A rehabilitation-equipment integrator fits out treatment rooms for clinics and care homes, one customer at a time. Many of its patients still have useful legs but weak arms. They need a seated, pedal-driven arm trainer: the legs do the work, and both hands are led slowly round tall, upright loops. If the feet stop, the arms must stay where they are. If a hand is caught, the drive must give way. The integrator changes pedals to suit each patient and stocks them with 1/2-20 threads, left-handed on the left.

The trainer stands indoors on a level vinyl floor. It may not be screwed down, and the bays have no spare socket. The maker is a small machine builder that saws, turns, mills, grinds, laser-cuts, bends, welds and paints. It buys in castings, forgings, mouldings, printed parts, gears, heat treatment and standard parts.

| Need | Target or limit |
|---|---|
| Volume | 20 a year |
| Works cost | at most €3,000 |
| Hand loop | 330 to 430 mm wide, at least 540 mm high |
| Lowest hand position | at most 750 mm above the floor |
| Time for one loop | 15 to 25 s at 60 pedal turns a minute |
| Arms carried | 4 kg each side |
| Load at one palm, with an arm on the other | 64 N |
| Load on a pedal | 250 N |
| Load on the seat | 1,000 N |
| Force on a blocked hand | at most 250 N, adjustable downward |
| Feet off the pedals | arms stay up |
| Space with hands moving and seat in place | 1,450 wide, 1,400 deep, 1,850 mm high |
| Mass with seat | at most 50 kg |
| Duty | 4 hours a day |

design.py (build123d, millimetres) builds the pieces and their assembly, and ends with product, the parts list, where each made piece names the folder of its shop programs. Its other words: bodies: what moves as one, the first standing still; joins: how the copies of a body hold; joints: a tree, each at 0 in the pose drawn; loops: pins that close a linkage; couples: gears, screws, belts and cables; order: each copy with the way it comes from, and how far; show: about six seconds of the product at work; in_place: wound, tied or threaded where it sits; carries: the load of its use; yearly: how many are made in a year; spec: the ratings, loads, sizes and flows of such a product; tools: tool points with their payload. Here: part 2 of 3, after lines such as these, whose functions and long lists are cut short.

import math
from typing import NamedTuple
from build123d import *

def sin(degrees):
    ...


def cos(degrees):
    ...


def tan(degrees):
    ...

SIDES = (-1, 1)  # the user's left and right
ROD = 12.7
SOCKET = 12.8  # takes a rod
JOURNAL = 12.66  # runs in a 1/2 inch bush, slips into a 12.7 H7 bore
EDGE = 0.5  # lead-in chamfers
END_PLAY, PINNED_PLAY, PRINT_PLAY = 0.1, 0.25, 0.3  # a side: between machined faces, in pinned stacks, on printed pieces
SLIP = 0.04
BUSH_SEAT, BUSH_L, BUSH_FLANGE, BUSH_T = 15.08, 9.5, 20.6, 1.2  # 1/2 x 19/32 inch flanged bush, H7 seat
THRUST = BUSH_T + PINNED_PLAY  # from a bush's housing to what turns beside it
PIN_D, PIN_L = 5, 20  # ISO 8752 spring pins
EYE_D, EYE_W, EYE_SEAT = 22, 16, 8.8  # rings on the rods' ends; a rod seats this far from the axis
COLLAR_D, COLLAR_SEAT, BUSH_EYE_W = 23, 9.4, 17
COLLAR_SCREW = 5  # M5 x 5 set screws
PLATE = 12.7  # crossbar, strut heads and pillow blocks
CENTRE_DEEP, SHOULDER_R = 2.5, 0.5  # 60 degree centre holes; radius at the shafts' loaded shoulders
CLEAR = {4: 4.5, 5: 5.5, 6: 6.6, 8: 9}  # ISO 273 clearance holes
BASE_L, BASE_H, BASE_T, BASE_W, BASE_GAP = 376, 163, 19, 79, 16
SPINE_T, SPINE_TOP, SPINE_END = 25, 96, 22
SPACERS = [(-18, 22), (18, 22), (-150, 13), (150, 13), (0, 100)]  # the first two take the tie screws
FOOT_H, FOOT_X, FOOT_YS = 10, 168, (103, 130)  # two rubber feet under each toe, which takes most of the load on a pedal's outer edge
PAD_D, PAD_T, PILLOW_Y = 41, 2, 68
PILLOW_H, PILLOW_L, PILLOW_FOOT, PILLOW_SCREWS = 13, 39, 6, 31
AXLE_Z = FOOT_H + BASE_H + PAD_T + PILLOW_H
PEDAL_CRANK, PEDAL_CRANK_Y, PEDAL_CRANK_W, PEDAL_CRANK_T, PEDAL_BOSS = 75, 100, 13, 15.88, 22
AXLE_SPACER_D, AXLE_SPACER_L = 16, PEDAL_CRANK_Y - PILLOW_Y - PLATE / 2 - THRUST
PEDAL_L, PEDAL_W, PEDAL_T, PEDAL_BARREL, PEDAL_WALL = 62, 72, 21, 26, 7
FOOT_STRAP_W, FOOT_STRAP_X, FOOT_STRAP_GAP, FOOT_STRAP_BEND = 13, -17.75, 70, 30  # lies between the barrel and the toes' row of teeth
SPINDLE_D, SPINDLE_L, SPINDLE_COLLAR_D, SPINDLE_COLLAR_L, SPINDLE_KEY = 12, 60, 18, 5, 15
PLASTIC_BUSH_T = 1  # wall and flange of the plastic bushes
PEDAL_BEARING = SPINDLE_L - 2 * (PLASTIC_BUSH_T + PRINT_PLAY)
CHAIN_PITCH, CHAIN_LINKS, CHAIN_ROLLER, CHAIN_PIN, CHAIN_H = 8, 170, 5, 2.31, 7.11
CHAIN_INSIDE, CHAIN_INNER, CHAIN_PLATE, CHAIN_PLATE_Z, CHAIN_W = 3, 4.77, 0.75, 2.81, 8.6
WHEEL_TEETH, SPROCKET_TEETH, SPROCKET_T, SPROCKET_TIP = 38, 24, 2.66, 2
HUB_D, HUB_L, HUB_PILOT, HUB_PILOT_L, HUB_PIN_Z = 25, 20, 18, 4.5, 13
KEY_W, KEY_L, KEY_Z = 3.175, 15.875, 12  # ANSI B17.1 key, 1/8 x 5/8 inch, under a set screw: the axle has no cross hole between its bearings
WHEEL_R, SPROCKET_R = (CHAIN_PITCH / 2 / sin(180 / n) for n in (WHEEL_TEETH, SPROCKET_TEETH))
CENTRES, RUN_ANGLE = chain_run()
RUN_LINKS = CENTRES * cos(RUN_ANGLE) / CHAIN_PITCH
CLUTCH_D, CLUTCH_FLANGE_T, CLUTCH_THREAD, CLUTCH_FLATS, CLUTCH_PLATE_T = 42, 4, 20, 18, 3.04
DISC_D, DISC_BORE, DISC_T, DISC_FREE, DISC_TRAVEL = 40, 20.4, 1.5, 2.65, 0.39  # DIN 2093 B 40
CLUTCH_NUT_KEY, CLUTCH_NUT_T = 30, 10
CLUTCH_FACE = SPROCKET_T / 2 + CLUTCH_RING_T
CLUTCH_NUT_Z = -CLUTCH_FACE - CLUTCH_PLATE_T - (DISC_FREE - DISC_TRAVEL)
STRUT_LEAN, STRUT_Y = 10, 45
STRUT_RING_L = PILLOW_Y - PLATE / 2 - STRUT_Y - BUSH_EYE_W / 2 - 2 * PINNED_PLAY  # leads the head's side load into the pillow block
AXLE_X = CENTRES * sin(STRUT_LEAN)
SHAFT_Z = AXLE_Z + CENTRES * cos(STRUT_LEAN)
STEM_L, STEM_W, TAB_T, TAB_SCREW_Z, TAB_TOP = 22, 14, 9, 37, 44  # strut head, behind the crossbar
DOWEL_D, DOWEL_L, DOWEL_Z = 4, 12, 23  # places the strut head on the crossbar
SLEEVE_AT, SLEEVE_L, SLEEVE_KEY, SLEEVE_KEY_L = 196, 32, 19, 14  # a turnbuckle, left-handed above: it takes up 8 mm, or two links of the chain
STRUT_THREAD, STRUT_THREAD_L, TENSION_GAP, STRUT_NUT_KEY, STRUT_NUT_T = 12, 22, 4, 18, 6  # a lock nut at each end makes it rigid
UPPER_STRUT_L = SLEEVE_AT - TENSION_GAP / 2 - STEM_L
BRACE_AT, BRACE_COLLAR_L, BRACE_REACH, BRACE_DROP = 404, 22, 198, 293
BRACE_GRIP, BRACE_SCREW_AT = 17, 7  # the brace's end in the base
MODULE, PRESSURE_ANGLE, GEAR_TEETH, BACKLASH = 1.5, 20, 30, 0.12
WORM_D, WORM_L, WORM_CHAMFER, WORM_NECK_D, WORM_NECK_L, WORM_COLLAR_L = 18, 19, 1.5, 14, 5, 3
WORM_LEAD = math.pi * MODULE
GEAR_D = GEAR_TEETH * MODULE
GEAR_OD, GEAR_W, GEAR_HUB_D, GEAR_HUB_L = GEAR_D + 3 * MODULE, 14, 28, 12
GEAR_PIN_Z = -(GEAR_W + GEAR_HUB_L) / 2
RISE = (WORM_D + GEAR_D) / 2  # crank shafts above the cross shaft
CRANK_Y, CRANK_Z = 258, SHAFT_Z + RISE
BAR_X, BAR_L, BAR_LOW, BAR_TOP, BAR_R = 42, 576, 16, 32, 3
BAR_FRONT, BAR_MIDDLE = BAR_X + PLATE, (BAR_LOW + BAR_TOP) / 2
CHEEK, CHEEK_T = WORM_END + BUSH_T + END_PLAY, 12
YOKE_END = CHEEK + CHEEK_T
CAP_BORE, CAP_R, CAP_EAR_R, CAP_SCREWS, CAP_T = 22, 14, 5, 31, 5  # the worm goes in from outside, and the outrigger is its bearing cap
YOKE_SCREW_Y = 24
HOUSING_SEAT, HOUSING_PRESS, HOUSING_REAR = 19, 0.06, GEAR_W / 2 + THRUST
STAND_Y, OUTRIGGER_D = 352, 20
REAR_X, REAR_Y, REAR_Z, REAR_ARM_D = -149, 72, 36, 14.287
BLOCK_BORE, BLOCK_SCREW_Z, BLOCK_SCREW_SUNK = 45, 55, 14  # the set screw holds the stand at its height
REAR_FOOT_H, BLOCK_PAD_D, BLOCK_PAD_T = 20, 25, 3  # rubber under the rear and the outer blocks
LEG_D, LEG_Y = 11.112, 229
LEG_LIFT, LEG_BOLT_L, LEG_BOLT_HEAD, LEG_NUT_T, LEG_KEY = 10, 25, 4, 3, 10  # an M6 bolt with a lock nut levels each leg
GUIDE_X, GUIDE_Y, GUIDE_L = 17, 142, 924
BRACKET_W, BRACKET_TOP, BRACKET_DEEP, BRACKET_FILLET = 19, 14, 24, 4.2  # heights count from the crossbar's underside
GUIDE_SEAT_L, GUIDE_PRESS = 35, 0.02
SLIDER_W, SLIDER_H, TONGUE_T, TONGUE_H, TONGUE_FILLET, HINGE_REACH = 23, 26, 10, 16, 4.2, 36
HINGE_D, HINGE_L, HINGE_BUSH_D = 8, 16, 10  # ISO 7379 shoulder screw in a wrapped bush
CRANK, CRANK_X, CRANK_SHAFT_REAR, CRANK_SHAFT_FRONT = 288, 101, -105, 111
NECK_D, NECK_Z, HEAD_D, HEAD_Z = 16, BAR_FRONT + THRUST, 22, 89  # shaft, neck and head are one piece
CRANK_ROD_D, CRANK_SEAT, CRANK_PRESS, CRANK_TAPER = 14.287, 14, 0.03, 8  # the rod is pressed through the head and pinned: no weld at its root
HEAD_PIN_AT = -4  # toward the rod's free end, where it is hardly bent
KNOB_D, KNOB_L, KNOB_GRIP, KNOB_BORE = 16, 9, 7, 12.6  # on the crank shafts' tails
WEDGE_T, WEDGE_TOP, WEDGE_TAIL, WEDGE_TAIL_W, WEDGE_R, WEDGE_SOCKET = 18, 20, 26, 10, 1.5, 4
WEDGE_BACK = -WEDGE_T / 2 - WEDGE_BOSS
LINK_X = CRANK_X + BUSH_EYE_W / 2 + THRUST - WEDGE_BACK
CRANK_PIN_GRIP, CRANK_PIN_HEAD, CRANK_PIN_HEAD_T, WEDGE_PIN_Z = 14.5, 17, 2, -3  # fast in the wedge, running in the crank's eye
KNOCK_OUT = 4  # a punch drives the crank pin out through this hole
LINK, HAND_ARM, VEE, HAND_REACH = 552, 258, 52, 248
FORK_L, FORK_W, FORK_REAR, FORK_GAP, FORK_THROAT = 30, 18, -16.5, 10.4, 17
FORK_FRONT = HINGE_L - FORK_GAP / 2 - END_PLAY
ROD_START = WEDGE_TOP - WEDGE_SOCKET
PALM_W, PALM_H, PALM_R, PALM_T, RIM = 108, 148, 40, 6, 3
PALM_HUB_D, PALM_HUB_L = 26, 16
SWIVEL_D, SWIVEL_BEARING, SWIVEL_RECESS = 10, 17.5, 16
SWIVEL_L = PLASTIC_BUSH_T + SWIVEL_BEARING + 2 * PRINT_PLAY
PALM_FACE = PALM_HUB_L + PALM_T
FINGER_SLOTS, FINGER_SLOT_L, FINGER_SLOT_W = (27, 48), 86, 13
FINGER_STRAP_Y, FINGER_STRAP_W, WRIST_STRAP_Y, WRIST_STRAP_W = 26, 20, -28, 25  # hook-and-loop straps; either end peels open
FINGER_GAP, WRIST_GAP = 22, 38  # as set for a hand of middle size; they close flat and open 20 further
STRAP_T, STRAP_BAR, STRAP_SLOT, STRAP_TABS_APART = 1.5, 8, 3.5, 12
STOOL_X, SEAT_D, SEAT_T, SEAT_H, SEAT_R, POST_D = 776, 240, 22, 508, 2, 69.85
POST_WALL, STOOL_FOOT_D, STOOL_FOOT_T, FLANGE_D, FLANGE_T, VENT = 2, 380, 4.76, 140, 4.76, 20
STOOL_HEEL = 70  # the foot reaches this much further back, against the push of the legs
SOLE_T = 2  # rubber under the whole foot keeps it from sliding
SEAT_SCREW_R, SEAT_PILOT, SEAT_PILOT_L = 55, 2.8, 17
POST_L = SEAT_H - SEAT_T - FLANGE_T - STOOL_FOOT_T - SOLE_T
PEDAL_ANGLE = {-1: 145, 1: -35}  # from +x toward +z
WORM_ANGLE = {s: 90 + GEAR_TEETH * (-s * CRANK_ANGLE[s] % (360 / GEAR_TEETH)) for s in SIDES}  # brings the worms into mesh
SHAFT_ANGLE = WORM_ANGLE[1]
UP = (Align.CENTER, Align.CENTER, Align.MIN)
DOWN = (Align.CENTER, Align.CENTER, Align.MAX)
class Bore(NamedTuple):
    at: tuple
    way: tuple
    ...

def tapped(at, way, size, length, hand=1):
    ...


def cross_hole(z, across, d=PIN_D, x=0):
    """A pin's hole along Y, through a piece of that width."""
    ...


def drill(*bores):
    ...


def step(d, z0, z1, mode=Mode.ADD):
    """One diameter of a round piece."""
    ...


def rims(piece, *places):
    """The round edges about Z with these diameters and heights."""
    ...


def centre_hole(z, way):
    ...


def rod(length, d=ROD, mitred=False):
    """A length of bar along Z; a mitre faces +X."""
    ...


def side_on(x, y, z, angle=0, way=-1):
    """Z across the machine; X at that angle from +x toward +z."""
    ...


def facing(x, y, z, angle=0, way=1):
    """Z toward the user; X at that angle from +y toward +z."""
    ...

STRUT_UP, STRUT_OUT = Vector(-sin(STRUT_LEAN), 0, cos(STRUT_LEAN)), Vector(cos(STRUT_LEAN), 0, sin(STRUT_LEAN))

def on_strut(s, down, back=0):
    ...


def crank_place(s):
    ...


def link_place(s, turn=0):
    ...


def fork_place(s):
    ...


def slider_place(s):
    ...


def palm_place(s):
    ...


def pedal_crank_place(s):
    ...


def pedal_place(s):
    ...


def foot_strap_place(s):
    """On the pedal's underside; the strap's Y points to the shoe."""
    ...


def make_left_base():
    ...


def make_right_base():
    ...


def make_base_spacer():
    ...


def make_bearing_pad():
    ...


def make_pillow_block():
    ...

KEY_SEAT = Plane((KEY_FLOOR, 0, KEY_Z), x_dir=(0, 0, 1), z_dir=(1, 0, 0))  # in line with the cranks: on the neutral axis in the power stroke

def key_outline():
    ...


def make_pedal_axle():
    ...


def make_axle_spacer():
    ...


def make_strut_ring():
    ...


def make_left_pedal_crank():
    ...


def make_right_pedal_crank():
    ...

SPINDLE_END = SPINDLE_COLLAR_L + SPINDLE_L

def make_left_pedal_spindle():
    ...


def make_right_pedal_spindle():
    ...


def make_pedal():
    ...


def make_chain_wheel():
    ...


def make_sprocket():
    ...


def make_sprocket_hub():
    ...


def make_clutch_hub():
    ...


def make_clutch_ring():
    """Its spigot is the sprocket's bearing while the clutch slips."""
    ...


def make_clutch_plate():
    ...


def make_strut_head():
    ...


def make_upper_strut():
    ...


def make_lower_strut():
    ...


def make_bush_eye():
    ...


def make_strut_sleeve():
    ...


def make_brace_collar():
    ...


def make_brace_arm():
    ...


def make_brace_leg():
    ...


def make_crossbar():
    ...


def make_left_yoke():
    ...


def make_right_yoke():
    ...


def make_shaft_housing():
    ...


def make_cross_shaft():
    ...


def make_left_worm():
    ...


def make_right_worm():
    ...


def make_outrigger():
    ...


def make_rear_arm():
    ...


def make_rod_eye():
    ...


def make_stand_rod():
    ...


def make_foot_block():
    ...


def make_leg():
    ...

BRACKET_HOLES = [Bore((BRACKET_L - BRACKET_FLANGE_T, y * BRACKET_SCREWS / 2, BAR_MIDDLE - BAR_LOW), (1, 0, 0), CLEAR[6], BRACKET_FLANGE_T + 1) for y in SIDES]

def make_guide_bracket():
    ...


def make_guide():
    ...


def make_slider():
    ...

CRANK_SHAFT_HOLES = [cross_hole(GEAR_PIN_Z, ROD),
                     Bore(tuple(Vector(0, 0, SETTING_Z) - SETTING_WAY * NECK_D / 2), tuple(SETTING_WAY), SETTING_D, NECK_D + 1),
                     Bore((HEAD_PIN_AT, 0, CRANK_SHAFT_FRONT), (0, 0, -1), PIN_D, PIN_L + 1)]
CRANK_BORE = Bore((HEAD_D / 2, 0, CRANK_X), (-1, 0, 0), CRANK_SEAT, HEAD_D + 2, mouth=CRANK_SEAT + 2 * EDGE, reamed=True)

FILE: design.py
def make_crank_shaft():
    with BuildPart() as piece:
        step(JOURNAL, CRANK_SHAFT_REAR, NECK_Z)
        step(NECK_D, NECK_Z, HEAD_Z)
        step(HEAD_D, HEAD_Z, CRANK_SHAFT_FRONT)
        chamfer(rims(piece, (JOURNAL, CRANK_SHAFT_REAR), (HEAD_D, HEAD_Z), (HEAD_D, CRANK_SHAFT_FRONT)), EDGE)
        fillet(rims(piece, (JOURNAL, NECK_Z), (NECK_D, HEAD_Z)), SHOULDER_R)
        centre_hole(CRANK_SHAFT_REAR, 1)
        drill(CRANK_BORE, *CRANK_SHAFT_HOLES)
    return piece.part


def make_shaft_knob():
    with BuildPart() as knob:
        step(KNOB_D, KNOB_GRIP - KNOB_L, KNOB_GRIP)
        step(KNOB_BORE, 0, KNOB_GRIP, Mode.SUBTRACT)
        chamfer(rims(knob, (KNOB_D, KNOB_GRIP - KNOB_L), (KNOB_D, KNOB_GRIP), (KNOB_BORE, KNOB_GRIP)), EDGE)
    return knob.part


CRANK_SEAT_END, CRANK_ROD_SHOULDER, CRANK_ROD_END = HEAD_D / 2 + 1, CRANK - COLLAR_D / 2, CRANK - COLLAR_SEAT  # from the shaft's axis
CRANK_ROD_HOLES = [Bore((CRANK_SEAT / 2, 0, HEAD_PIN_AT), (-1, 0, 0), PIN_D, CRANK_SEAT + 1)]


def make_crank_rod():
    seat = CRANK_SEAT + CRANK_PRESS
    with BuildPart() as piece:
        step(seat, -HEAD_D / 2, CRANK_SEAT_END)
        with Locations((0, 0, CRANK_SEAT_END)):
            Cone(seat / 2, CRANK_ROD_D / 2, CRANK_TAPER, align=UP)
        step(CRANK_ROD_D, CRANK_SEAT_END + CRANK_TAPER, CRANK_ROD_SHOULDER)
        step(ROD, CRANK_ROD_SHOULDER, CRANK_ROD_END)  # sits in the eye
        chamfer(rims(piece, (seat, -HEAD_D / 2)), EDGE)
        drill(*CRANK_ROD_HOLES)
    return piece.part


CRANK_PIN_TIP, CRANK_PIN_NECK = WEDGE_BACK + CRANK_PIN_GRIP, WEDGE_BACK - BUSH_EYE_W - 2 * THRUST  # from the wedge's middle
CRANK_PIN_END = CRANK_PIN_NECK - CRANK_PIN_HEAD_T
CRANK_PIN_HOLES = [cross_hole(WEDGE_PIN_Z, ROD)]


def make_crank_pin():
    with BuildPart() as pin:
        step(JOURNAL, CRANK_PIN_NECK, CRANK_PIN_TIP)
        step(CRANK_PIN_HEAD, CRANK_PIN_END, CRANK_PIN_NECK)
        chamfer(rims(pin, (JOURNAL, CRANK_PIN_TIP), (CRANK_PIN_HEAD, CRANK_PIN_END)), EDGE)
        drill(*CRANK_PIN_HOLES)
    return pin.part


WEDGE_SOCKETS = [Bore((WEDGE_TOP * cos(a), WEDGE_TOP * sin(a), 0), (-cos(a), -sin(a), 0), SOCKET, WEDGE_SOCKET) for a in (-VEE / 2, VEE / 2)]
WEDGE_HOLES = [Bore((0, 0, WEDGE_T / 2), (0, 0, -1), KNOCK_OUT, WEDGE_T + 1), cross_hole(WEDGE_PIN_Z, 1.5 * WEDGE_TOP),
               Bore((0, 0, WEDGE_BACK), (0, 0, 1), ROD, CRANK_PIN_GRIP + 1, mouth=ROD + 2 * EDGE, reamed=True)]


def wedge_outline():
    ridge = WEDGE_TOP / cos(VEE / 2)
    with BuildSketch() as outline:
        Polygon((-WEDGE_TAIL, -WEDGE_TAIL_W / 2), (ridge * cos(VEE), -ridge * sin(VEE)), (ridge, 0),
                (ridge * cos(VEE), ridge * sin(VEE)), (-WEDGE_TAIL, WEDGE_TAIL_W / 2), align=None)
        fillet(outline.vertices(), WEDGE_R)
    return outline.sketch


def make_wedge():
    with BuildPart() as wedge:
        extrude(wedge_outline(), WEDGE_T / 2, both=True)
        step(BUSH_FLANGE, WEDGE_BACK, -WEDGE_T / 2)
        drill(*WEDGE_HOLES, *WEDGE_SOCKETS)
    return wedge.part


def make_long_link():
    return rod(LINK - FORK_L - ROD_START, mitred=True)


OFFSET_L = LINK_X - GUIDE_X - FORK_REAR


def make_link_offset():
    return rod(OFFSET_L, mitred=True)


FORK_HOLES = {"rod": Bore((-FORK_L, 0, FORK_FRONT), (0, 0, -1), SOCKET, FORK_FRONT - FORK_REAR + 1),
              "thread": tapped((0, 0, FORK_FRONT), (0, 0, -1), 6, FORK_FRONT - FORK_REAR + 2),
              "shoulder": Bore((0, 0, FORK_FRONT), (0, 0, -1), HINGE_D, FORK_FRONT, mouth=HINGE_D + 2 * EDGE, reamed=True)}


def fork_outline():
    with BuildSketch() as outline:
        with Locations((-FORK_L / 2, 0)):
            SlotCenterToCenter(FORK_L, FORK_W)
    return outline.sketch


def make_fork():
    with BuildPart() as fork:
        extrude(Pos(0, 0, FORK_REAR) * fork_outline(), FORK_FRONT - FORK_REAR)
        with Locations((-FORK_THROAT, 0, 0)):
            Box(FORK_L, FORK_W, FORK_GAP, align=(Align.MIN, Align.CENTER, Align.CENTER), mode=Mode.SUBTRACT)
        drill(*FORK_HOLES.values())
    return fork.part


def make_hand_arm():
    return rod(HAND_ARM - ROD_START, mitred=True)


HAND_ROD_THREAD = tapped((0, 0, -SWIVEL_L), (0, 0, 1), 5, 10.5)


def make_hand_rod():
    with BuildPart() as piece:
        add(rod(HAND_REACH, mitred=True))
        step(SWIVEL_D - SLIP, -SWIVEL_L, 0)
        chamfer(rims(piece, (SWIVEL_D - SLIP, -SWIVEL_L)), EDGE)
        drill(HAND_ROD_THREAD)
    return piece.part


def make_palm_plate():
    seat = SWIVEL_D + 2 * PLASTIC_BUSH_T
    with BuildPart() as palm:
        with BuildSketch(Plane.XY.offset(PALM_HUB_L)):
            RectangleRounded(PALM_W, PALM_H, PALM_R)
        extrude(amount=PALM_T + RIM)
        fillet(palm.edges().group_by(Axis.Z)[0] + palm.edges().group_by(Axis.Z)[-1], RIM / 3)
        with BuildSketch(Plane.XY.offset(PALM_FACE)):  # the hand lies inside the rim
            RectangleRounded(PALM_W - 2 * RIM, PALM_H - 2 * RIM, PALM_R - RIM)
        extrude(amount=RIM, mode=Mode.SUBTRACT)
        with BuildSketch():
            with Locations(*((0, y) for y in FINGER_SLOTS)):
                RectangleRounded(FINGER_SLOT_L, FINGER_SLOT_W, RIM)
            for y, width in ((FINGER_STRAP_Y, FINGER_STRAP_W), (WRIST_STRAP_Y, WRIST_STRAP_W)):  # each strap wraps a bar at either edge
                with Locations((0, y)), GridLocations(PALM_W - 2 * STRAP_BAR - STRAP_SLOT, 0, 2, 1):
                    RectangleRounded(STRAP_SLOT, width + 2, 1)
        extrude(amount=PALM_FACE + RIM, mode=Mode.SUBTRACT)
        step(PALM_HUB_D, 0, PALM_HUB_L)
        fillet(rims(palm, (PALM_HUB_D, PALM_HUB_L)), RIM)
        Hole(seat / 2)
        step(SWIVEL_RECESS, SWIVEL_BEARING, PALM_FACE, Mode.SUBTRACT)
        chamfer(rims(palm, (seat, 0)), EDGE)
    return palm.part


# Stool

def stool_foot_outline():
    with BuildSketch() as outline:
        with Locations((STOOL_HEEL / 2, 0)):
            SlotCenterToCenter(STOOL_HEEL, STOOL_FOOT_D)
        Circle(VENT / 2, mode=Mode.SUBTRACT)
    return outline.sketch


def make_stool_foot():
    with BuildPart() as foot:
        extrude(stool_foot_outline(), STOOL_FOOT_T)
    return foot.part


def make_stool_sole():
    with BuildPart() as sole:
        extrude(stool_foot_outline(), SOLE_T)
    return sole.part


def make_stool_post():
    with BuildPart() as post:
        step(POST_D, 0, POST_L)
        Hole(POST_D / 2 - POST_WALL)
    return post.part


SEAT_SCREWS = [(SEAT_SCREW_R * cos(a), SEAT_SCREW_R * sin(a), 0) for a in range(45, 360, 90)]
FLANGE_HOLES = [Bore(at, (0, 0, 1), CLEAR[4], FLANGE_T + 1, mouth=8) for at in SEAT_SCREWS]
SEAT_HOLES = [Bore(at, (0, 0, 1), SEAT_PILOT, SEAT_PILOT_L) for at in SEAT_SCREWS]


def flange_outline():
    with BuildSketch() as outline:
        Circle(FLANGE_D / 2)
        Circle(VENT / 2, mode=Mode.SUBTRACT)
    return outline.sketch


def make_seat_flange():
    with BuildPart() as flange:
        extrude(flange_outline(), FLANGE_T)
        drill(*FLANGE_HOLES)
    return flange.part


def make_seat():
    with BuildPart() as seat:
        step(SEAT_D, 0, SEAT_T)
        fillet(rims(seat, (SEAT_D, SEAT_T)), SEAT_R)
        drill(*SEAT_HOLES)
    return seat.part


# Bought parts

def tooth_gap(hand, z):
    """The gap that meshes with the worm, at height z of the wheel; it lies on +X."""
    pitch_r, root = GEAR_D / 2, RISE - math.sqrt((WORM_D / 2 + 1.25 * MODULE) ** 2 - z ** 2)
    screw = hand * WORM_LEAD / math.tau

    def flank(x, side):
        r = math.hypot(RISE - x, z)
        y = screw * math.atan2(z, RISE - x) + side * (WORM_LEAD / 4 + (WORM_D / 2 - r) * tan(PRESSURE_ANGLE))
        touch = (pitch_r - x) / (screw * z / r ** 2 + side * tan(PRESSURE_ANGLE) * (RISE - x) / r)
        return Vector(x, touch).rotate(Axis.Z, math.degrees((y - touch) / pitch_r))

    near, far = ([flank(root + (GEAR_OD / 2 - root) * k / 5, side) for k in range(6)] for side in SIDES)
    with BuildSketch(Plane.XY.offset(z)) as gap:
        with BuildLine():
            Spline(*near)
            Line(near[-1], far[-1])
            Spline(*reversed(far))
            Polyline(far[0], far[0].normalized() * (root - 0.05), near[0].normalized() * (root - 0.05), near[0])
        make_face()
    return gap.sketch


def worm_wheel(hand):
    """Throated, so that its teeth wrap the worm and touch it along a line."""
    with BuildPart() as gap:
        loft([tooth_gap(hand, (GEAR_W + 1) * k / 4) for k in range(-2, 3)])
    with BuildPart() as wheel:
        Cylinder(GEAR_OD / 2, GEAR_W)
        Torus(RISE, WORM_D / 2 - MODULE, mode=Mode.SUBTRACT)
        step(GEAR_HUB_D, -GEAR_W / 2 - GEAR_HUB_L, -GEAR_W / 2)
        Hole(ROD / 2)
        chamfer(rims(wheel, (ROD, GEAR_W / 2), (ROD, -GEAR_W / 2 - GEAR_HUB_L), (GEAR_HUB_D, -GEAR_W / 2 - GEAR_HUB_L)), EDGE)
        drill(cross_hole(GEAR_PIN_Z, GEAR_HUB_D))
        with PolarLocations(0, GEAR_TEETH):
            add(gap.part, mode=Mode.SUBTRACT)
    return wheel.part


def make_left_worm_wheel():
    return worm_wheel(1)


def make_right_worm_wheel():
    return worm_wheel(-1)


def strap(width, gap):
    """It arches over the hand; each end goes through a slot, round the plate's edge and back onto the arch. The plate's back is at z = 0."""
    span, crown, bend, bar_h = PALM_W - 2 * (STRAP_BAR + STRAP_T), PALM_T + gap, 0.7 * gap, PALM_T + RIM
    with BuildPart() as piece:
        with BuildSketch(Plane.XZ):
            RectangleRounded(span + 4 * STRAP_T, 2 * crown + 4 * STRAP_T, bend + 2 * STRAP_T)
            RectangleRounded(span, 2 * crown, bend, mode=Mode.SUBTRACT)
            Rectangle(PALM_W, PALM_W, align=(Align.CENTER, Align.MAX), mode=Mode.SUBTRACT)
            with Locations((0, crown + 2 * STRAP_T)):
                Rectangle(STRAP_TABS_APART, 2 * STRAP_T, mode=Mode.SUBTRACT)
            with Locations((0, bar_h / 2)), GridLocations(PALM_W - STRAP_BAR, 0, 2, 1):
                RectangleRounded(STRAP_BAR + 2 * STRAP_T, bar_h + 2 * STRAP_T, STRAP_T)
                Rectangle(STRAP_BAR, bar_h, mode=Mode.SUBTRACT)
        extrude(amount=width / 2, both=True)
    return piece.part


def make_finger_strap():
    return strap(FINGER_STRAP_W, FINGER_GAP)


def make_wrist_strap():
    return strap(WRIST_STRAP_W, WRIST_GAP)


def make_foot_strap():
    """A loop round the pedal and the shoe, closed on itself. The pedal's underside is at y = 0."""
    high = PEDAL_T + FOOT_STRAP_GAP
    with BuildPart() as piece:
        with BuildSketch(Plane.YZ):
            RectangleRounded(2 * (high + STRAP_T), PEDAL_W + 2 * STRAP_T, FOOT_STRAP_BEND + STRAP_T)
            RectangleRounded(2 * high, PEDAL_W, FOOT_STRAP_BEND, mode=Mode.SUBTRACT)
            with Locations((-STRAP_T, 0)):
                Rectangle(2 * high, 2 * PEDAL_W, align=(Align.MAX, Align.CENTER), mode=Mode.SUBTRACT)
            Rectangle(STRAP_T, PEDAL_W + STRAP_T, align=(Align.MAX, Align.CENTER))
        extrude(amount=FOOT_STRAP_W / 2, both=True)
    return piece.part


def make_disc_spring():
    """As fitted: pressed down from its free height by DISC_TRAVEL."""
    high = DISC_FREE - DISC_TRAVEL
    with BuildPart() as disc:
        with BuildSketch(Plane.XZ):
            Polygon((DISC_D / 2, 0), (DISC_D / 2, DISC_T), (DISC_BORE / 2, high), (DISC_BORE / 2, high - DISC_T), align=None)
        revolve(axis=Axis.Z)
    return disc.part


def make_dowel():
    with BuildPart() as dowel:
        step(DOWEL_D, 0, DOWEL_L)
        chamfer(dowel.edges().filter_by(GeomType.CIRCLE), 0.1 * DOWEL_D)
    return dowel.part


def make_axle_key():
    with BuildPart() as key:
        extrude(key_outline(), KEY_W)
        chamfer(key.edges().group_by(Axis.Z)[0] + key.edges().group_by(Axis.Z)[-1], 0.2)
    return key.part


def make_bush(bore=ROD, d=BUSH_SEAT, length=BUSH_L, flange=BUSH_FLANGE, t=BUSH_T):
    with BuildPart() as bush:
        step(d, t - length, 0)
        chamfer(rims(bush, (d, t - length)), 0.3)
        step(flange, 0, t)
        Hole(bore / 2)
        chamfer(rims(bush, (bore, t)), 0.5)
    return bush.part


def make_pedal_bush():
    return make_bush(SPINDLE_D, SPINDLE_D + 2 * PLASTIC_BUSH_T, 12, 20, PLASTIC_BUSH_T)


def make_palm_bush():
    return make_bush(SWIVEL_D, SWIVEL_D + 2 * PLASTIC_BUSH_T, 15, 18, PLASTIC_BUSH_T)


def make_hinge_bush():
    with BuildPart() as bush:
        step(HINGE_BUSH_D, 0, TONGUE_T)
        chamfer(bush.edges().filter_by(GeomType.CIRCLE), 0.6, 0.6 * tan(20), reference=bush.faces().filter_by(GeomType.CYLINDER)[0])
        Hole(HINGE_D / 2)
        chamfer(rims(bush, (HINGE_D, 0), (HINGE_D, TONGUE_T)), 0.2)
        with Locations((0, -HINGE_BUSH_D / 2, 0)):  # the strip's joint
            Box(0.18, HINGE_BUSH_D, 3 * TONGUE_T, mode=Mode.SUBTRACT)
    return bush.part


def make_spring_pin(length=PIN_L, d=PIN_D, taper=1):
    with BuildPart() as pin:
        step(d, -length, 0)
        chamfer(pin.edges().filter_by(GeomType.CIRCLE), taper, 0.1 * d)
        Hole(0.3 * d)
        with Locations((0, -d / 2, -length / 2)):
            Box(0.12 * d, d, length, mode=Mode.SUBTRACT)
    return pin.part


def hex_socket(z, across, depth):
    with Locations((0, 0, z)):
        for angle in (0, 60, 120):
            Box(across, across * tan(30), depth, rotation=(0, 0, angle), align=DOWN, mode=Mode.SUBTRACT)


def cap_screw(d, length, head, height, key):
    with BuildPart() as screw:
        step(d, -length, 0)
        step(head, 0, height)
        chamfer(rims(screw, (d, -length), (head, height)), 0.1 * d)
        hex_socket(height, key, 0.55 * height)
    return screw.part


def button_screw(d, length, head, height, key):
    with BuildPart() as screw:
        with BuildSketch(Plane.XZ):
            with BuildLine():
                Polyline((0.4 * head / 2 + 0.3, height), (0, height), (0, -length), (0.4 * d, -length), (d / 2, 0.1 * d - length), (d / 2, 0), (head / 2, 0), (head / 2, 0.15 * height))
                RadiusArc((head / 2, 0.15 * height), (0.4 * head / 2 + 0.3, height), -0.55 * head)
            make_face()
        revolve(axis=Axis.Z)
        hex_socket(height, key, 0.6 * height)
    return screw.part


def set_screw(d, length, key):
    with BuildPart() as screw:
        step(d, -length, 0)
        chamfer(rims(screw, (d, -length)), 0.1 * d)
        hex_socket(0, key, 0.4 * length)
    return screw.part


def shoulder_screw(d, length, size, thread, neck, neck_l, head, height, key):
    with BuildPart() as screw:
        step(size, -thread, -neck_l)
        step(neck, -neck_l, 0)
        step(d, 0, length)
        step(head, length, length + height)
        chamfer(rims(screw, (size, -thread), (head, length + height)), 0.6)
        hex_socket(length + height, key, 0.6 * height)
    return screw.part


def wood_screw(d, length, head, height):
    with BuildPart() as screw:
        step(d, d - length, 0)
        with Locations((0, 0, -length)):
            Cone(0.1 * d, d / 2, d, align=UP)
        Cone(d / 2, head / 2, height, align=DOWN)
        for angle in (0, 90):
            Box(0.5 * head, 0.12 * head, 0.6 * height, rotation=(0, 0, angle), align=DOWN, mode=Mode.SUBTRACT)
    return screw.part


def hexagon(key, height):
    with BuildPart() as piece:
        Cylinder(key / 2 / cos(30), height, align=UP)
        chamfer(piece.edges().filter_by(GeomType.CIRCLE), 0.07 * key)
        with BuildSketch():
            RegularPolygon(key / 2, 6, major_radius=False)
        extrude(amount=height, mode=Mode.INTERSECT)
    return piece.part


def make_leg_bolt():
    with BuildPart() as bolt:
        add(hexagon(LEG_KEY, LEG_BOLT_HEAD))
        step(6, -LEG_BOLT_L, 0)
        chamfer(rims(bolt, (6, -LEG_BOLT_L)), 0.6)
    return bolt.part


def nut(size, key, height):
    with BuildPart() as piece:
        add(hexagon(key, height))
        Hole(size / 2)
    return piece.part


def make_block_pad():
    with BuildPart() as pad:
        Cone(0.42 * BLOCK_PAD_D, BLOCK_PAD_D / 2, BLOCK_PAD_T, align=DOWN)
    return pad.part


def washer(bore, d, t):
    with BuildPart() as piece:
        step(d, 0, t)
        Hole(bore / 2)
    return piece.part


def foot_stud(d, size, length, plate):
    with BuildPart() as stud:
        step(size, 0, length)
        chamfer(rims(stud, (size, length)), 0.1 * size)
        step(d - 2, -plate, 0)
    return stud.part


def foot_rubber(d, height, plate):
    with BuildPart() as foot:
        Cone(0.42 * d, d / 2, height, align=DOWN)
        fillet(foot.edges().group_by(Axis.Z)[0], 0.06 * d)
        step(d - 2, -plate, 0, Mode.SUBTRACT)
    return foot.part


def chain_links():
    """Each link's place: the chain wheel lies at the origin, the sprocket on +X."""
    wrap, pins = SPROCKET_TEETH * (0.5 - RUN_ANGLE / 180), []
    for k in range(CHAIN_LINKS):
        if k < RUN_LINKS:
            pins.append(Vector(k * CHAIN_PITCH, WHEEL_R).rotate(Axis.Z, -RUN_ANGLE))
        elif k < RUN_LINKS + wrap:
            pins.append(Vector(CENTRES, 0) + Vector(0, SPROCKET_R).rotate(Axis.Z, -RUN_ANGLE - (k - RUN_LINKS) * 360 / SPROCKET_TEETH))
        elif k < 2 * RUN_LINKS + wrap:
            pins.append(Vector((2 * RUN_LINKS + wrap - k) * CHAIN_PITCH, -WHEEL_R).rotate(Axis.Z, RUN_ANGLE))
        else:
            pins.append(Vector(0, -WHEEL_R).rotate(Axis.Z, RUN_ANGLE - (k - 2 * RUN_LINKS - wrap) * 360 / WHEEL_TEETH))
    return [Location((p + q) / 2, (0, 0, math.degrees(math.atan2(q.Y - p.Y, q.X - p.X)))) for p, q in zip(pins, pins[1:] + pins[:1])]


def make_chain():
    with BuildPart() as inner:
        with BuildSketch():
            SlotCenterToCenter(CHAIN_PITCH, CHAIN_H)
        extrude(amount=CHAIN_INNER / 2, both=True)
        Box(3 * CHAIN_PITCH, CHAIN_H, CHAIN_INSIDE, mode=Mode.SUBTRACT)
        with GridLocations(CHAIN_PITCH, 0, 2, 1):
            Cylinder(CHAIN_ROLLER / 2, CHAIN_INSIDE)
    with BuildPart() as outer:
        with BuildSketch():
            SlotCenterToCenter(CHAIN_PITCH, CHAIN_H)
        extrude(amount=CHAIN_PLATE_Z + CHAIN_PLATE / 2, both=True)
        Box(3 * CHAIN_PITCH, CHAIN_H, 2 * CHAIN_PLATE_Z - CHAIN_PLATE, mode=Mode.SUBTRACT)
        with GridLocations(CHAIN_PITCH, 0, 2, 1):
            Cylinder(CHAIN_PIN / 2, CHAIN_W)
    with BuildPart() as chain:
        add([(outer if k % 2 else inner).part.solid().moved(place) for k, place in enumerate(chain_links())])
    return chain.part


if __name__ == "__main__":
    bush, pin, eye, dowel, clutch_ring = make_bush(), make_spring_pin(), make_rod_eye(), make_dowel(), make_clutch_ring()
    spacer, pad, pillow, axle_spacer = make_base_spacer(), make_bearing_pad(), make_pillow_block(), make_axle_spacer()
    pedal, pedal_bush, foot_strap = make_pedal(), make_pedal_bush(), make_foot_strap()
    strut_head, upper_strut, lower_strut, bush_eye, sleeve = make_strut_head(), make_upper_strut(), make_lower_strut(), make_bush_eye(), make_strut_sleeve()
    strut_ring, brace_collar, brace_arm, brace_leg = make_strut_ring(), make_brace_collar(), make_brace_arm(), make_brace_leg()
    housing, outrigger, rear_arm, stand_rod, block, leg = make_shaft_housing(), make_outrigger(), make_rear_arm(), make_stand_rod(), make_foot_block(), make_leg()
    bracket, guide, slider, hinge_bush = make_guide_bracket(), make_guide(), make_slider(), make_hinge_bush()
    crank_shaft, knob, crank_rod, crank_pin = make_crank_shaft(), make_shaft_knob(), make_crank_rod(), make_crank_pin()
    wedge, long_link, link_offset, fork, hand_arm, hand_rod = make_wedge(), make_long_link(), make_link_offset(), make_fork(), make_hand_arm(), make_hand_rod()
    palm, palm_bush, finger_strap, wrist_strap = make_palm_plate(), make_palm_bush(), make_finger_strap(), make_wrist_strap()
    wheel_pin, strut_nut = make_spring_pin(GEAR_HUB_D), nut(STRUT_THREAD, STRUT_NUT_KEY, STRUT_NUT_T)
    tie_screw, pillow_screw, strut_screw = cap_screw(8, 60, 13, 8, 6), cap_screw(4, 16, 7, 4, 3), cap_screw(5, 16, 8.5, 5, 4)
    yoke_screw, palm_screw = button_screw(6, 25, 10.5, 3.3, 4), button_screw(5, 10, 9.5, 2.75, 3)
    bracket_screw, end_screw = cap_screw(6, 16, 10, 6, 5), button_screw(6, 12, 10.5, 3.3, 4)
    collar_screw, brace_screw, block_screw = set_screw(COLLAR_SCREW, COLLAR_SCREW, 2.5), set_screw(6, 10, 3), set_screw(8, 12, 4)
    leg_bolt, leg_nut, block_pad = make_leg_bolt(), nut(6, LEG_KEY, LEG_NUT_T), make_block_pad()
    hinge_screw = shoulder_screw(HINGE_D, HINGE_L, 6, 11, 4.58, 2.6, 13, 5.5, 4)
    seat_screw = wood_screw(4, 20, 8, 2)
    end_washer, palm_washer = washer(6.4, 18, 1.6), washer(5.3, 15, 1)
    toe_stud, toe_rubber = foot_stud(25, 6, 10, 2), foot_rubber(25, FOOT_H, 2)
    block_stud, block_rubber = foot_stud(25, 6, 18, 2), foot_rubber(25, REAR_FOOT_H, 2)

    TOWARD_X, TOWARD_MINUS_X, OVER = Rot(0, 90, 0), Rot(0, -90, 0), Rot(180, 0, 0)
    ACROSS = Rot(90, 0, 90) * Pos(0, 0, PIN_L / 2)  # the slot lies in the line of the load
    axle_at = side_on(AXLE_X, 0, AXLE_Z, PEDAL_ANGLE[-1])
    shaft_at = side_on(0, 0, SHAFT_Z, SHAFT_ANGLE)
    chain_at = side_on(AXLE_X, 0, AXLE_Z, 90 + STRUT_LEAN)
    sprocket_turn = 90 - RUN_ANGLE + RUN_LINKS * 360 / SPROCKET_TEETH
    spindle_at = {s: pedal_crank_place(s) * Pos(PEDAL_CRANK, 0, PEDAL_CRANK_T) for s in SIDES}
    worm_at = {s: side_on(0, s * CRANK_Y, SHAFT_Z, WORM_ANGLE[s], s) for s in SIDES}
    wheel_at = {s: crank_place(s) * Pos(0, 0, -CRANK_X) for s in SIDES}
    wedge_at = {s: link_place(s, VEE / 2) for s in SIDES}
    outrigger_at = {s: side_on(0, s * (CRANK_Y + YOKE_END), SHAFT_Z, 90, s) for s in SIDES}
    bracket_at = {s: Pos(GUIDE_X, s * GUIDE_Y, SHAFT_Z + BAR_LOW) for s in SIDES}
    stands = [side_on(0, s * STAND_Y, SHAFT_Z, 90) for s in SIDES] + [facing(REAR_X, s * REAR_Y, SHAFT_Z + REAR_Z, 90) for s in SIDES]
    blocks = [Pos(0, s * STAND_Y, BLOCK_PAD_T) for s in SIDES] + [Pos(REAR_X, s * REAR_Y, REAR_FOOT_H) for s in SIDES]
    toes = [Pos(AXLE_X + x, s * (BASE_GAP / 2 + y), FOOT_H) for s in SIDES for x in (-FOOT_X, FOOT_X) for y in FOOT_YS]
    flange_at = Pos(STOOL_X, 0, SOLE_T + STOOL_FOOT_T + POST_L)

    assembly = Compound(children=[
        Pos(AXLE_X, -BASE_GAP / 2, FOOT_H) * make_left_base(),  # Left base-1
        Pos(AXLE_X, BASE_GAP / 2, FOOT_H) * make_right_base(),  # Right base-1
        *[side_on(AXLE_X + x, 0, FOOT_H + z) * spacer for x, z in SPACERS],  # Base spacer
        *[side_on(AXLE_X + x, BASE_GAP / 2 + SPINE_T, FOOT_H + z, way=1) * tie_screw for x, z in SPACERS[:2]],  # Tie screw
        *[at * toe_stud for at in toes],  # Toe foot stud
        *[at * toe_rubber for at in toes],  # Toe foot
        *[Pos(AXLE_X, s * PILLOW_Y, FOOT_H + BASE_H) * pad for s in SIDES],  # Bearing pad
        *[side_on(AXLE_X, s * (PILLOW_Y - PLATE / 2), AXLE_Z, 90 + 90 * s, s) * pillow for s in SIDES],  # Pillow block

        *[Pos(AXLE_X + x * PILLOW_SCREWS / 2, s * PILLOW_Y, AXLE_Z - PILLOW_H + PILLOW_FOOT) * pillow_screw for s in SIDES for x in (-1, 1)],  # Pillow screw
        axle_at * make_pedal_axle(),  # Pedal axle-1
        *[side_on(AXLE_X, s * (PEDAL_CRANK_Y - AXLE_SPACER_L / 2), AXLE_Z) * axle_spacer for s in SIDES],  # Axle spacer
        pedal_crank_place(-1) * make_left_pedal_crank(),  # Left pedal crank-1
        pedal_crank_place(1) * make_right_pedal_crank(),  # Right pedal crank-1
        spindle_at[-1] * make_left_pedal_spindle(),  # Left pedal spindle-1
        spindle_at[1] * make_right_pedal_spindle(),  # Right pedal spindle-1
        *[spindle_at[s] * Pos(0, 0, SPINDLE_END) * end_washer for s in SIDES],  # Pedal washer
        *[spindle_at[s] * Pos(0, 0, SPINDLE_END + 1.6) * end_screw for s in SIDES],  # Pedal screw
        *[pedal_place(s) * pedal for s in SIDES],  # Pedal
        *[pedal_place(s) * end * pedal_bush for end in (OVER, Pos(0, 0, PEDAL_BEARING)) for s in SIDES],  # Pedal bush
        *[foot_strap_place(s) * foot_strap for s in SIDES],  # Foot strap
        chain_at * Rot(0, 0, 90 - RUN_ANGLE) * make_chain_wheel(),  # Chain wheel-1
        chain_at * Pos(CENTRES, 0, 0) * Rot(0, 0, sprocket_turn) * make_sprocket(),  # Sprocket-1
        axle_at * make_sprocket_hub(),  # Sprocket hub-1
        axle_at * KEY_SEAT.location * make_axle_key(),  # Axle key-1
        axle_at * KEY_SEAT.location * Pos(0, 0, KEY_W + COLLAR_SCREW) * collar_screw,  # Hub screw-1
        shaft_at * make_clutch_hub(),  # Clutch hub-1
        *[shaft_at * end * Pos(0, 0, SPROCKET_T / 2) * clutch_ring for end in (Location(), OVER)],  # Clutch ring
        shaft_at * OVER * Pos(0, 0, CLUTCH_FACE) * make_clutch_plate(),  # Clutch plate-1
        shaft_at * OVER * Pos(0, 0, CLUTCH_FACE + CLUTCH_PLATE_T) * make_disc_spring(),  # Disc spring-1
        shaft_at * Pos(0, 0, CLUTCH_NUT_Z) * OVER * nut(CLUTCH_THREAD, CLUTCH_NUT_KEY, CLUTCH_NUT_T),  # Clutch nut-1
        chain_at * make_chain(),  # Chain-1
        *[side_on(0, s * STRUT_Y + PLATE / 2, SHAFT_Z) * strut_head for s in SIDES],  # Strut head
        *[facing(BAR_X - TAB_T, s * STRUT_Y, SHAFT_Z + TAB_SCREW_Z, way=-1) * strut_screw for s in SIDES],  # Strut screw
        *[facing(BAR_X - DOWEL_L / 2, s * STRUT_Y, SHAFT_Z + DOWEL_Z) * dowel for s in SIDES],  # Strut dowel
        *[on_strut(s, STEM_L + UPPER_STRUT_L) * upper_strut for s in SIDES],  # Upper strut
        *[on_strut(s, SLEEVE_AT + TENSION_GAP / 2) * OVER * lower_strut for s in SIDES],  # Lower strut
        *[side_on(AXLE_X, s * STRUT_Y, AXLE_Z, STRUT_LEAN - 90) * bush_eye for s in SIDES],  # Bush eye
        *[side_on(AXLE_X, s * (STRUT_Y + BUSH_EYE_W / 2 + PINNED_PLAY + STRUT_RING_L / 2), AXLE_Z) * strut_ring for s in SIDES],  # Strut ring
        *[on_strut(s, SLEEVE_AT) * sleeve for s in SIDES],  # Strut sleeve
        *[on_strut(s, SLEEVE_AT - SLEEVE_L / 2) * strut_nut for s in SIDES],  # Upper strut nut
        *[on_strut(s, SLEEVE_AT + SLEEVE_L / 2) * OVER * strut_nut for s in SIDES],  # Lower strut nut
        *[on_strut(s, BRACE_AT) * brace_collar for s in SIDES],  # Brace collar
        *[on_strut(s, BRACE_AT, COLLAR_SEAT) * TOWARD_MINUS_X * Rot(0, 0, 180) * brace_arm for s in SIDES],  # Brace arm
        *[on_strut(s, BRACE_AT + BRACE_DROP, BRACE_REACH) * brace_leg for s in SIDES],  # Brace leg
        *[on_strut(s, BRACE_AT, -ROD / 2 - COLLAR_SCREW) * TOWARD_X * collar_screw for s in SIDES],  # Collar screw
        *[on_strut(s, BRACE_AT + BRACE_DROP - BRACE_SCREW_AT, BRACE_REACH + ROD / 2 + 10) * TOWARD_MINUS_X * brace_screw for s in SIDES],  # Brace screw
        facing(BAR_X, 0, SHAFT_Z) * make_crossbar(),  # Crossbar-1
        Pos(0, -CRANK_Y, SHAFT_Z) * make_left_yoke(),  # Left yoke-1
        Pos(0, CRANK_Y, SHAFT_Z) * make_right_yoke(),  # Right yoke-1
        *[facing(BAR_FRONT, s * CRANK_Y + y, SHAFT_Z + BAR_MIDDLE) * yoke_screw for s in SIDES for y in (-YOKE_SCREW_Y, YOKE_SCREW_Y)],  # Yoke screw
        *[facing(0, s * CRANK_Y, CRANK_Z) * housing for s in SIDES],  # Shaft housing
        shaft_at * make_cross_shaft(),  # Cross shaft-1
        worm_at[-1] * make_left_worm(),  # Left worm-1
        worm_at[1] * make_right_worm(),  # Right worm-1
        wheel_at[-1] * make_left_worm_wheel(),  # Left worm wheel-1
        wheel_at[1] * make_right_worm_wheel(),  # Right worm wheel-1
        *[wheel_at[s] * Pos(0, -GEAR_HUB_D / 2, GEAR_PIN_Z) * Rot(90, 0, 90) * wheel_pin for s in SIDES],  # Wheel pin
        *[outrigger_at[s] * outrigger for s in SIDES],  # Outrigger
        *[outrigger_at[s] * Pos(0, y * CAP_SCREWS / 2, CAP_T) * pillow_screw for s in SIDES for y in SIDES],  # Cap screw
        *[facing(BAR_X, s * REAR_Y, SHAFT_Z + REAR_Z, 90) * rear_arm for s in SIDES],  # Rear arm
        *[facing(BAR_FRONT, s * REAR_Y, SHAFT_Z + REAR_Z) * end_washer for s in SIDES],  # Arm washer
        *[facing(BAR_FRONT + 1.6, s * REAR_Y, SHAFT_Z + REAR_Z) * end_screw for s in SIDES],  # Arm screw
        *[at * eye for at in stands],  # Rod eye
        *[at * Pos(-EYE_SEAT, 0, 0) * TOWARD_MINUS_X * stand_rod for at in stands],  # Stand rod
        *[at * block for at in blocks],  # Foot block
        *[at * Pos(-ROD / 2 - 12, 0, BLOCK_SCREW_Z) * TOWARD_MINUS_X * block_screw for at in blocks],  # Block screw
        *[at * block_pad for at in blocks[:2]],  # Block pad
        *[at * block_stud for at in blocks[2:]],  # Block foot stud
        *[at * block_rubber for at in blocks[2:]],  # Block foot
        *[Pos(BAR_X + PLATE / 2, s * LEG_Y, LEG_LIFT) * leg for s in SIDES],  # Leg
        *[Pos(BAR_X + PLATE / 2, s * LEG_Y, LEG_BOLT_HEAD) * OVER * leg_bolt for s in SIDES],  # Leg bolt
        *[Pos(BAR_X + PLATE / 2, s * LEG_Y, LEG_LIFT - LEG_NUT_T) * leg_nut for s in SIDES],  # Leg nut
        *[bracket_at[s] * bracket for s in SIDES],  # Guide bracket
        *[bracket_at[s] * Pos(*hole.at) * TOWARD_MINUS_X * bracket_screw for s in SIDES for hole in BRACKET_HOLES],  # Bracket screw
        *[bracket_at[s] * Pos(0, 0, -BRACKET_DEEP) * OVER * end_screw for s in SIDES],  # Guide screw
        *[bracket_at[s] * Pos(0, 0, BRACKET_TOP - GUIDE_SEAT_L) * guide for s in SIDES],  # Guide
        *[slider_place(s) * slider for s in SIDES],  # Slider
        *[fork_place(s) * Pos(0, 0, -TONGUE_T / 2) * hinge_bush for s in SIDES],  # Hinge bush
        *[fork_place(s) * Pos(0, 0, -FORK_GAP / 2) * hinge_screw for s in SIDES],  # Hinge screw
        *[wheel_at[s] * crank_shaft for s in SIDES],  # Crank shaft
        *[wheel_at[s] * Pos(0, 0, CRANK_SHAFT_REAR) * knob for s in SIDES],  # Shaft knob
        *[crank_place(s) * TOWARD_X * crank_rod for s in SIDES],  # Crank rod
        *[crank_place(s) * Pos(CRANK, 0, 0) * bush_eye for s in SIDES],  # Bush eye
        *[wedge_at[s] * crank_pin for s in SIDES],  # Crank pin
        *[wedge_at[s] * wedge for s in SIDES],  # Wedge
        *[link_place(s) * Pos(ROD_START, 0, 0) * TOWARD_X * long_link for s in SIDES],  # Long link
        *[link_place(s) * Pos(LINK - FORK_L, 0, -OFFSET_L) * Rot(0, 0, 180) * link_offset for s in SIDES],  # Link offset
        *[fork_place(s) * fork for s in SIDES],  # Fork
        *[link_place(s, VEE) * Pos(ROD_START, 0, 0) * TOWARD_X * Rot(0, 0, 180) * hand_arm for s in SIDES],  # Hand arm
        *[link_place(s, VEE) * Pos(HAND_ARM, 0, HAND_REACH) * Rot(0, 180, 0) * hand_rod for s in SIDES],  # Hand rod
        *[palm_place(s) * palm for s in SIDES],  # Palm plate
        *[palm_place(s) * OVER * palm_bush for s in SIDES],  # Palm bush
        *[palm_place(s) * Pos(0, 0, SWIVEL_BEARING + PRINT_PLAY) * palm_washer for s in SIDES],  # Palm washer
        *[palm_place(s) * Pos(0, 0, SWIVEL_BEARING + PRINT_PLAY + 1) * palm_screw for s in SIDES],  # Palm screw
        *[palm_place(s) * Pos(0, FINGER_STRAP_Y, PALM_HUB_L) * finger_strap for s in SIDES],  # Finger strap
        *[palm_place(s) * Pos(0, WRIST_STRAP_Y, PALM_HUB_L) * wrist_strap for s in SIDES],  # Wrist strap
        *[side_on(AXLE_X, s * (PILLOW_Y + PLATE / 2), AXLE_Z, way=s) * bush for s in SIDES],  # Bush
        *[side_on(AXLE_X, s * (STRUT_Y - BUSH_EYE_W / 2), AXLE_Z, way=-s) * bush for s in SIDES],  # Bush
        *[side_on(0, s * STRUT_Y - PLATE / 2, SHAFT_Z) * bush for s in SIDES],  # Bush
        *[worm_at[s] * Pos(0, 0, -CHEEK) * bush for s in SIDES],  # Bush
        *[worm_at[s] * Pos(0, 0, CHEEK) * OVER * bush for s in SIDES],  # Bush
        *[facing(x, s * CRANK_Y, CRANK_Z, way=way) * bush for x, way in ((HOUSING_REAR, -1), (BAR_FRONT, 1)) for s in SIDES],  # Bush
        *[crank_place(s) * end * Pos(CRANK, 0, BUSH_EYE_W / 2) * bush for end in (OVER, Location()) for s in SIDES],  # Bush
        *[slider_place(s) * end * Pos(0, 0, SLIDER_H / 2) * bush for end in (OVER, Location()) for s in SIDES],  # Bush
        *[pedal_crank_place(s) * Pos(0, 0, PEDAL_CRANK_T / 2) * ACROSS * pin for s in SIDES],  # Spring pin
        *[wheel_at[s] * Pos(HEAD_PIN_AT, 0, CRANK_SHAFT_FRONT) * pin for s in SIDES],  # Spring pin
        *[wedge_at[s] * Pos(0, 0, WEDGE_PIN_Z) * ACROSS * pin for s in SIDES],  # Spring pin
        *[at * ACROSS * pin for at in (*stands, shaft_at * Pos(0, 0, HUB_PIN_Z))],  # Spring pin
        Pos(STOOL_X, 0, 0) * make_stool_sole(),  # Stool sole-1
        Pos(STOOL_X, 0, SOLE_T) * make_stool_foot(),  # Stool foot-1
        Pos(STOOL_X, 0, SOLE_T + STOOL_FOOT_T) * make_stool_post(),  # Stool post-1
        flange_at * make_seat_flange(),  # Seat flange-1
        flange_at * Pos(0, 0, FLANGE_T) * make_seat(),  # Seat-1
        *[flange_at * Pos(*at) * OVER * seat_screw for at in SEAT_SCREWS],  # Seat screw
    ])


# The product. Of a pair of copies, the first is on the left and the second on the right.

NAME = {-1: "left", 1: "right"}
(PILLOW_BUSH, STRUT_EYE_BUSH, STRUT_HEAD_BUSH, INNER_BUSH, OUTER_BUSH, REAR_BUSH, FRONT_BUSH,
 TIP_REAR_BUSH, TIP_FRONT_BUSH, SLIDER_LOW_BUSH, SLIDER_TOP_BUSH) = range(11)
PEDAL_PIN, HEAD_PIN, WEDGE_PIN, OUTER_STAND_PIN, REAR_STAND_PIN = range(5)
CLUTCH_PIN = "Spring pin-11"
OUTER, REAR = range(2)  # pairs of stands
CRANK_TIP = 1  # the second pair of bush eyes


def one(name, s, pair=0):
    return f"{name}-{2 * pair + 1 + (s > 0)}"


def each(s, *names):
    return [one(name, s) for name in names]


def several(name, count, s=-1):
    """That many copies: the first lot, or the right side's."""
    return [f"{name}-{k + 1 + count * (s > 0)}" for k in range(count)]


def handed(name, s):
    return f"{NAME[s].capitalize()} {name}-1"


def xyz(v):
    return [round(c, 4) for c in v]


def axis_of(place, name):
    return getattr(Plane(place), name + "_dir")


def put(copies, way=None, travel=40):
    copies = [copies] if isinstance(copies, str) else copies
    return {"put": copies, "from": xyz(way), "travel": travel} if way else {"put": copies}


def group(name, *steps):
    return {"group": name, "steps": list(steps)}


X, Y, Z = Vector(1, 0, 0), Vector(0, 1, 0), Vector(0, 0, 1)


def base_steps():
    key_way, axle_pin = (axis_of(pedal_crank_place(-1), name) for name in "xy")
    steps = [group("chain wheel", put("Sprocket hub-1"), put("Chain wheel-1", Y))]
    shaft_steps = [put("Pedal axle-1"), put("Axle key-1", key_way), put("@chain wheel", -Y, 150), put("Hub screw-1", key_way)]
    for s in SIDES:
        n = NAME[s]
        steps += [group(f"{n} lower strut", put(one("Bush eye", s)), put(one("Lower strut", s), STRUT_UP), put(one("Bush", s, STRUT_EYE_BUSH), Y * -s)),
                  group(f"{n} pillow block", put(one("Pillow block", s)), put(one("Bush", s, PILLOW_BUSH), Y * s)),
                  group(f"{n} brace", put(one("Brace collar", s)), put(one("Brace arm", s), -STRUT_OUT), put(one("Brace leg", s), -STRUT_UP))]
        shaft_steps += [put(f"@{n} lower strut", Y * s, 100), put(one("Strut ring", s), Y * s, 80), put(f"@{n} pillow block", Y * s, 80),
                        put(one("Axle spacer", s), Y * s, 60), put(handed("pedal crank", s), Y * s), put(one("Spring pin", s, PEDAL_PIN), axle_pin)]
    steps += [group("pedal shaft", *shaft_steps),
              *(group(f"toe foot {k}", put([f"Toe foot stud-{k}", f"Toe foot-{k}"])) for k in range(1, 9)),
              group("base", put("Left base-1"), put(several("Base spacer", 5), Y), put("Right base-1", Y), put(several("Tie screw", 2), Y, 120),
                    *(put(f"@toe foot {k}", -Z) for k in range(1, 9))),
              put("@base"), put(several("Bearing pad", 2), Z), put("@pedal shaft", Z, 100), put(several("Pillow screw", 4), Z)]
    for s in SIDES:
        steps += [put(f"@{NAME[s]} brace", STRUT_UP, 240), put(one("Brace screw", s), -STRUT_OUT), put(one("Collar screw", s), STRUT_OUT),
                  put(one("Lower strut nut", s), STRUT_UP), put(one("Strut sleeve", s), STRUT_UP)]
    return steps


def head_steps():
    shaft_pin = axis_of(side_on(0, 0, 0, SHAFT_ANGLE), "y")
    steps = [group("clutch", put("Clutch hub-1"), *(put(copy, Y) for copy in ("Clutch ring-1", "Sprocket-1", "Clutch ring-2", "Clutch plate-1", "Disc spring-1", "Clutch nut-1")))]
    shaft_steps = [put("Cross shaft-1"), put("@clutch", -Y, 320), put(CLUTCH_PIN, shaft_pin)]
    guide_steps = [put("Crossbar-1"), put(several("Leg", 2), -Z)]
    bar_steps = [put("@bar with legs", X), put(several("Strut screw", 2), -X)]
    for s in SIDES:
        n = NAME[s]
        steps += [group(f"{n} leveller", put(one("Leg bolt", s)), put(one("Leg nut", s), Z)),
                  group(f"{n} upper strut", put(one("Strut head", s)), put(one("Upper strut", s), -STRUT_UP), put(one("Bush", s, STRUT_HEAD_BUSH), -Y),
                        put(one("Strut dowel", s), X), put(one("Upper strut nut", s), -STRUT_UP)),
                  group(f"{n} guide", put(one("Guide bracket", s)), put(one("Guide", s), Z, 50), put(one("Guide screw", s), -Z)),
                  group(f"{n} yoke", put(handed("yoke", s)), put(one("Shaft housing", s), -X, 70), put(one("Bush", s, REAR_BUSH), -X), put(one("Bush", s, INNER_BUSH), Y * s, 70)),
                  group(f"{n} outrigger", put(one("Outrigger", s)), put(one("Bush", s, OUTER_BUSH), Y * -s))]
        shaft_steps += [put(f"@{n} upper strut", Y * s, 260)]
        guide_steps += [put(f"@{n} guide", -X), put(several("Bracket screw", 2, s), -X)]
        bar_steps += [put(f"@{n} yoke", -X, 70), put(several("Yoke screw", 2, s), X), put(one("Bush", s, FRONT_BUSH), X),
                      put(handed("worm", s), Y * s, 90), put(f"@{n} outrigger", Y * s), put(several("Cap screw", 2, s), Y * s),
                      put(f"@{n} leveller", -Z), put(one("Rear arm", s), -X), put(one("Arm washer", s), X), put(one("Arm screw", s), X)]
    # The sleeves draw the head down onto the lower struts
    return steps + [group("bar with legs", *guide_steps), group("head", *shaft_steps, *bar_steps), put("@head", STRUT_UP, 60)]


def stand_steps(s, pair):
    name = f"{NAME[s]} {('outer', 'rear')[pair]} stand"
    steps = [put(one("Rod eye", s, pair)), put(one("Stand rod", s, pair), -Z), put(one("Foot block", s, pair), -Z, 60), put(one("Block screw", s, pair), -X)]
    if pair == OUTER:
        return [group(name, *steps, put(one("Block pad", s), -Z)), put("@" + name, Y * s), put(one("Spring pin", s, OUTER_STAND_PIN), -X)]
    return [group(f"{NAME[s]} block foot", put(each(s, "Block foot stud", "Block foot"))), group(name, *steps, put(f"@{NAME[s]} block foot", -Z)),
            put("@" + name, -X), put(one("Spring pin", s, REAR_STAND_PIN), Y * s)]


def arm_steps(s):
    n, crank, link, arm = NAME[s], crank_place(s), link_place(s), link_place(s, VEE)
    pin = -axis_of(crank, "y")
    return [
        group(f"{n} crank arm", put(one("Crank rod", s)), put(one("Bush eye", s, CRANK_TIP), axis_of(crank, "x")),
              put(one("Bush", s, TIP_REAR_BUSH), -X), put(one("Bush", s, TIP_FRONT_BUSH), X)),
        group(f"{n} arm crank", put(one("Crank shaft", s)), put(f"@{n} crank arm", axis_of(crank, "x")), put(one("Spring pin", s, HEAD_PIN), X)),
        # The second wheel is meshed with the setting rod through both necks
        put(handed("worm wheel", s), Z, 50), put(f"@{n} arm crank", X, 240), put(one("Wheel pin", s), pin), put(one("Shaft knob", s), -X),
        group(f"{n} slide", put(one("Slider", s)), put(one("Bush", s, SLIDER_LOW_BUSH), -Z), put(one("Bush", s, SLIDER_TOP_BUSH), Z), put(one("Hinge bush", s), X)),
        put(f"@{n} slide", Z, 280),
        group(f"{n} linkage", put(one("Wedge", s)), put(one("Long link", s), axis_of(link, "x")), put(one("Link offset", s), -X), put(one("Fork", s), -X),
              put(one("Hand arm", s), axis_of(arm, "x")), put(one("Hand rod", s), X)),
        put(f"@{n} linkage", Y * s, 60), put(one("Crank pin", s), -X),
        put(one("Spring pin", s, WEDGE_PIN), axis_of(link_place(s, VEE / 2), "y")), put(one("Hinge screw", s), X),
        group(f"{n} palm rest", put(one("Palm plate", s)), put(one("Palm bush", s), -X)),
        put(f"@{n} palm rest", X), put(one("Palm washer", s), X), put(one("Palm screw", s), X),
        {"put": each(s, "Finger strap", "Wrist strap"), "in_place": "threaded"},
        group(f"{n} tread", put(one("Pedal", s)), put(one("Pedal bush", s), Y * -s), put(one("Pedal bush", s, 1), Y * s)),
        group(f"{n} whole pedal", put(handed("pedal spindle", s)), put(f"@{n} tread", Y * s, 65), put(one("Pedal washer", s), Y * s), put(one("Pedal screw", s), Y * s)),
        put(f"@{n} whole pedal", Y * s, 20),
        {"put": each(s, "Foot strap"), "in_place": "threaded"},
    ]


def side_bodies(s):
    n = NAME[s]
    return {
        f"{n} pedal": [one("Pedal", s), one("Pedal bush", s), one("Pedal bush", s, 1), one("Foot strap", s)],
        f"{n} crank": [handed("worm wheel", s), *each(s, "Wheel pin", "Crank shaft", "Shaft knob", "Crank rod"), one("Bush eye", s, CRANK_TIP),
                       one("Bush", s, TIP_REAR_BUSH), one("Bush", s, TIP_FRONT_BUSH), one("Spring pin", s, HEAD_PIN)],
        f"{n} coupler": [*each(s, "Wedge", "Crank pin", "Long link", "Link offset", "Fork", "Hinge screw", "Hand arm", "Hand rod", "Palm washer", "Palm screw"),
                         one("Spring pin", s, WEDGE_PIN)],
        f"{n} slider": [*each(s, "Slider", "Hinge bush"), one("Bush", s, SLIDER_LOW_BUSH), one("Bush", s, SLIDER_TOP_BUSH)],
        f"{n} palm": each(s, "Palm plate", "Palm bush", "Finger strap", "Wrist strap"),
    }
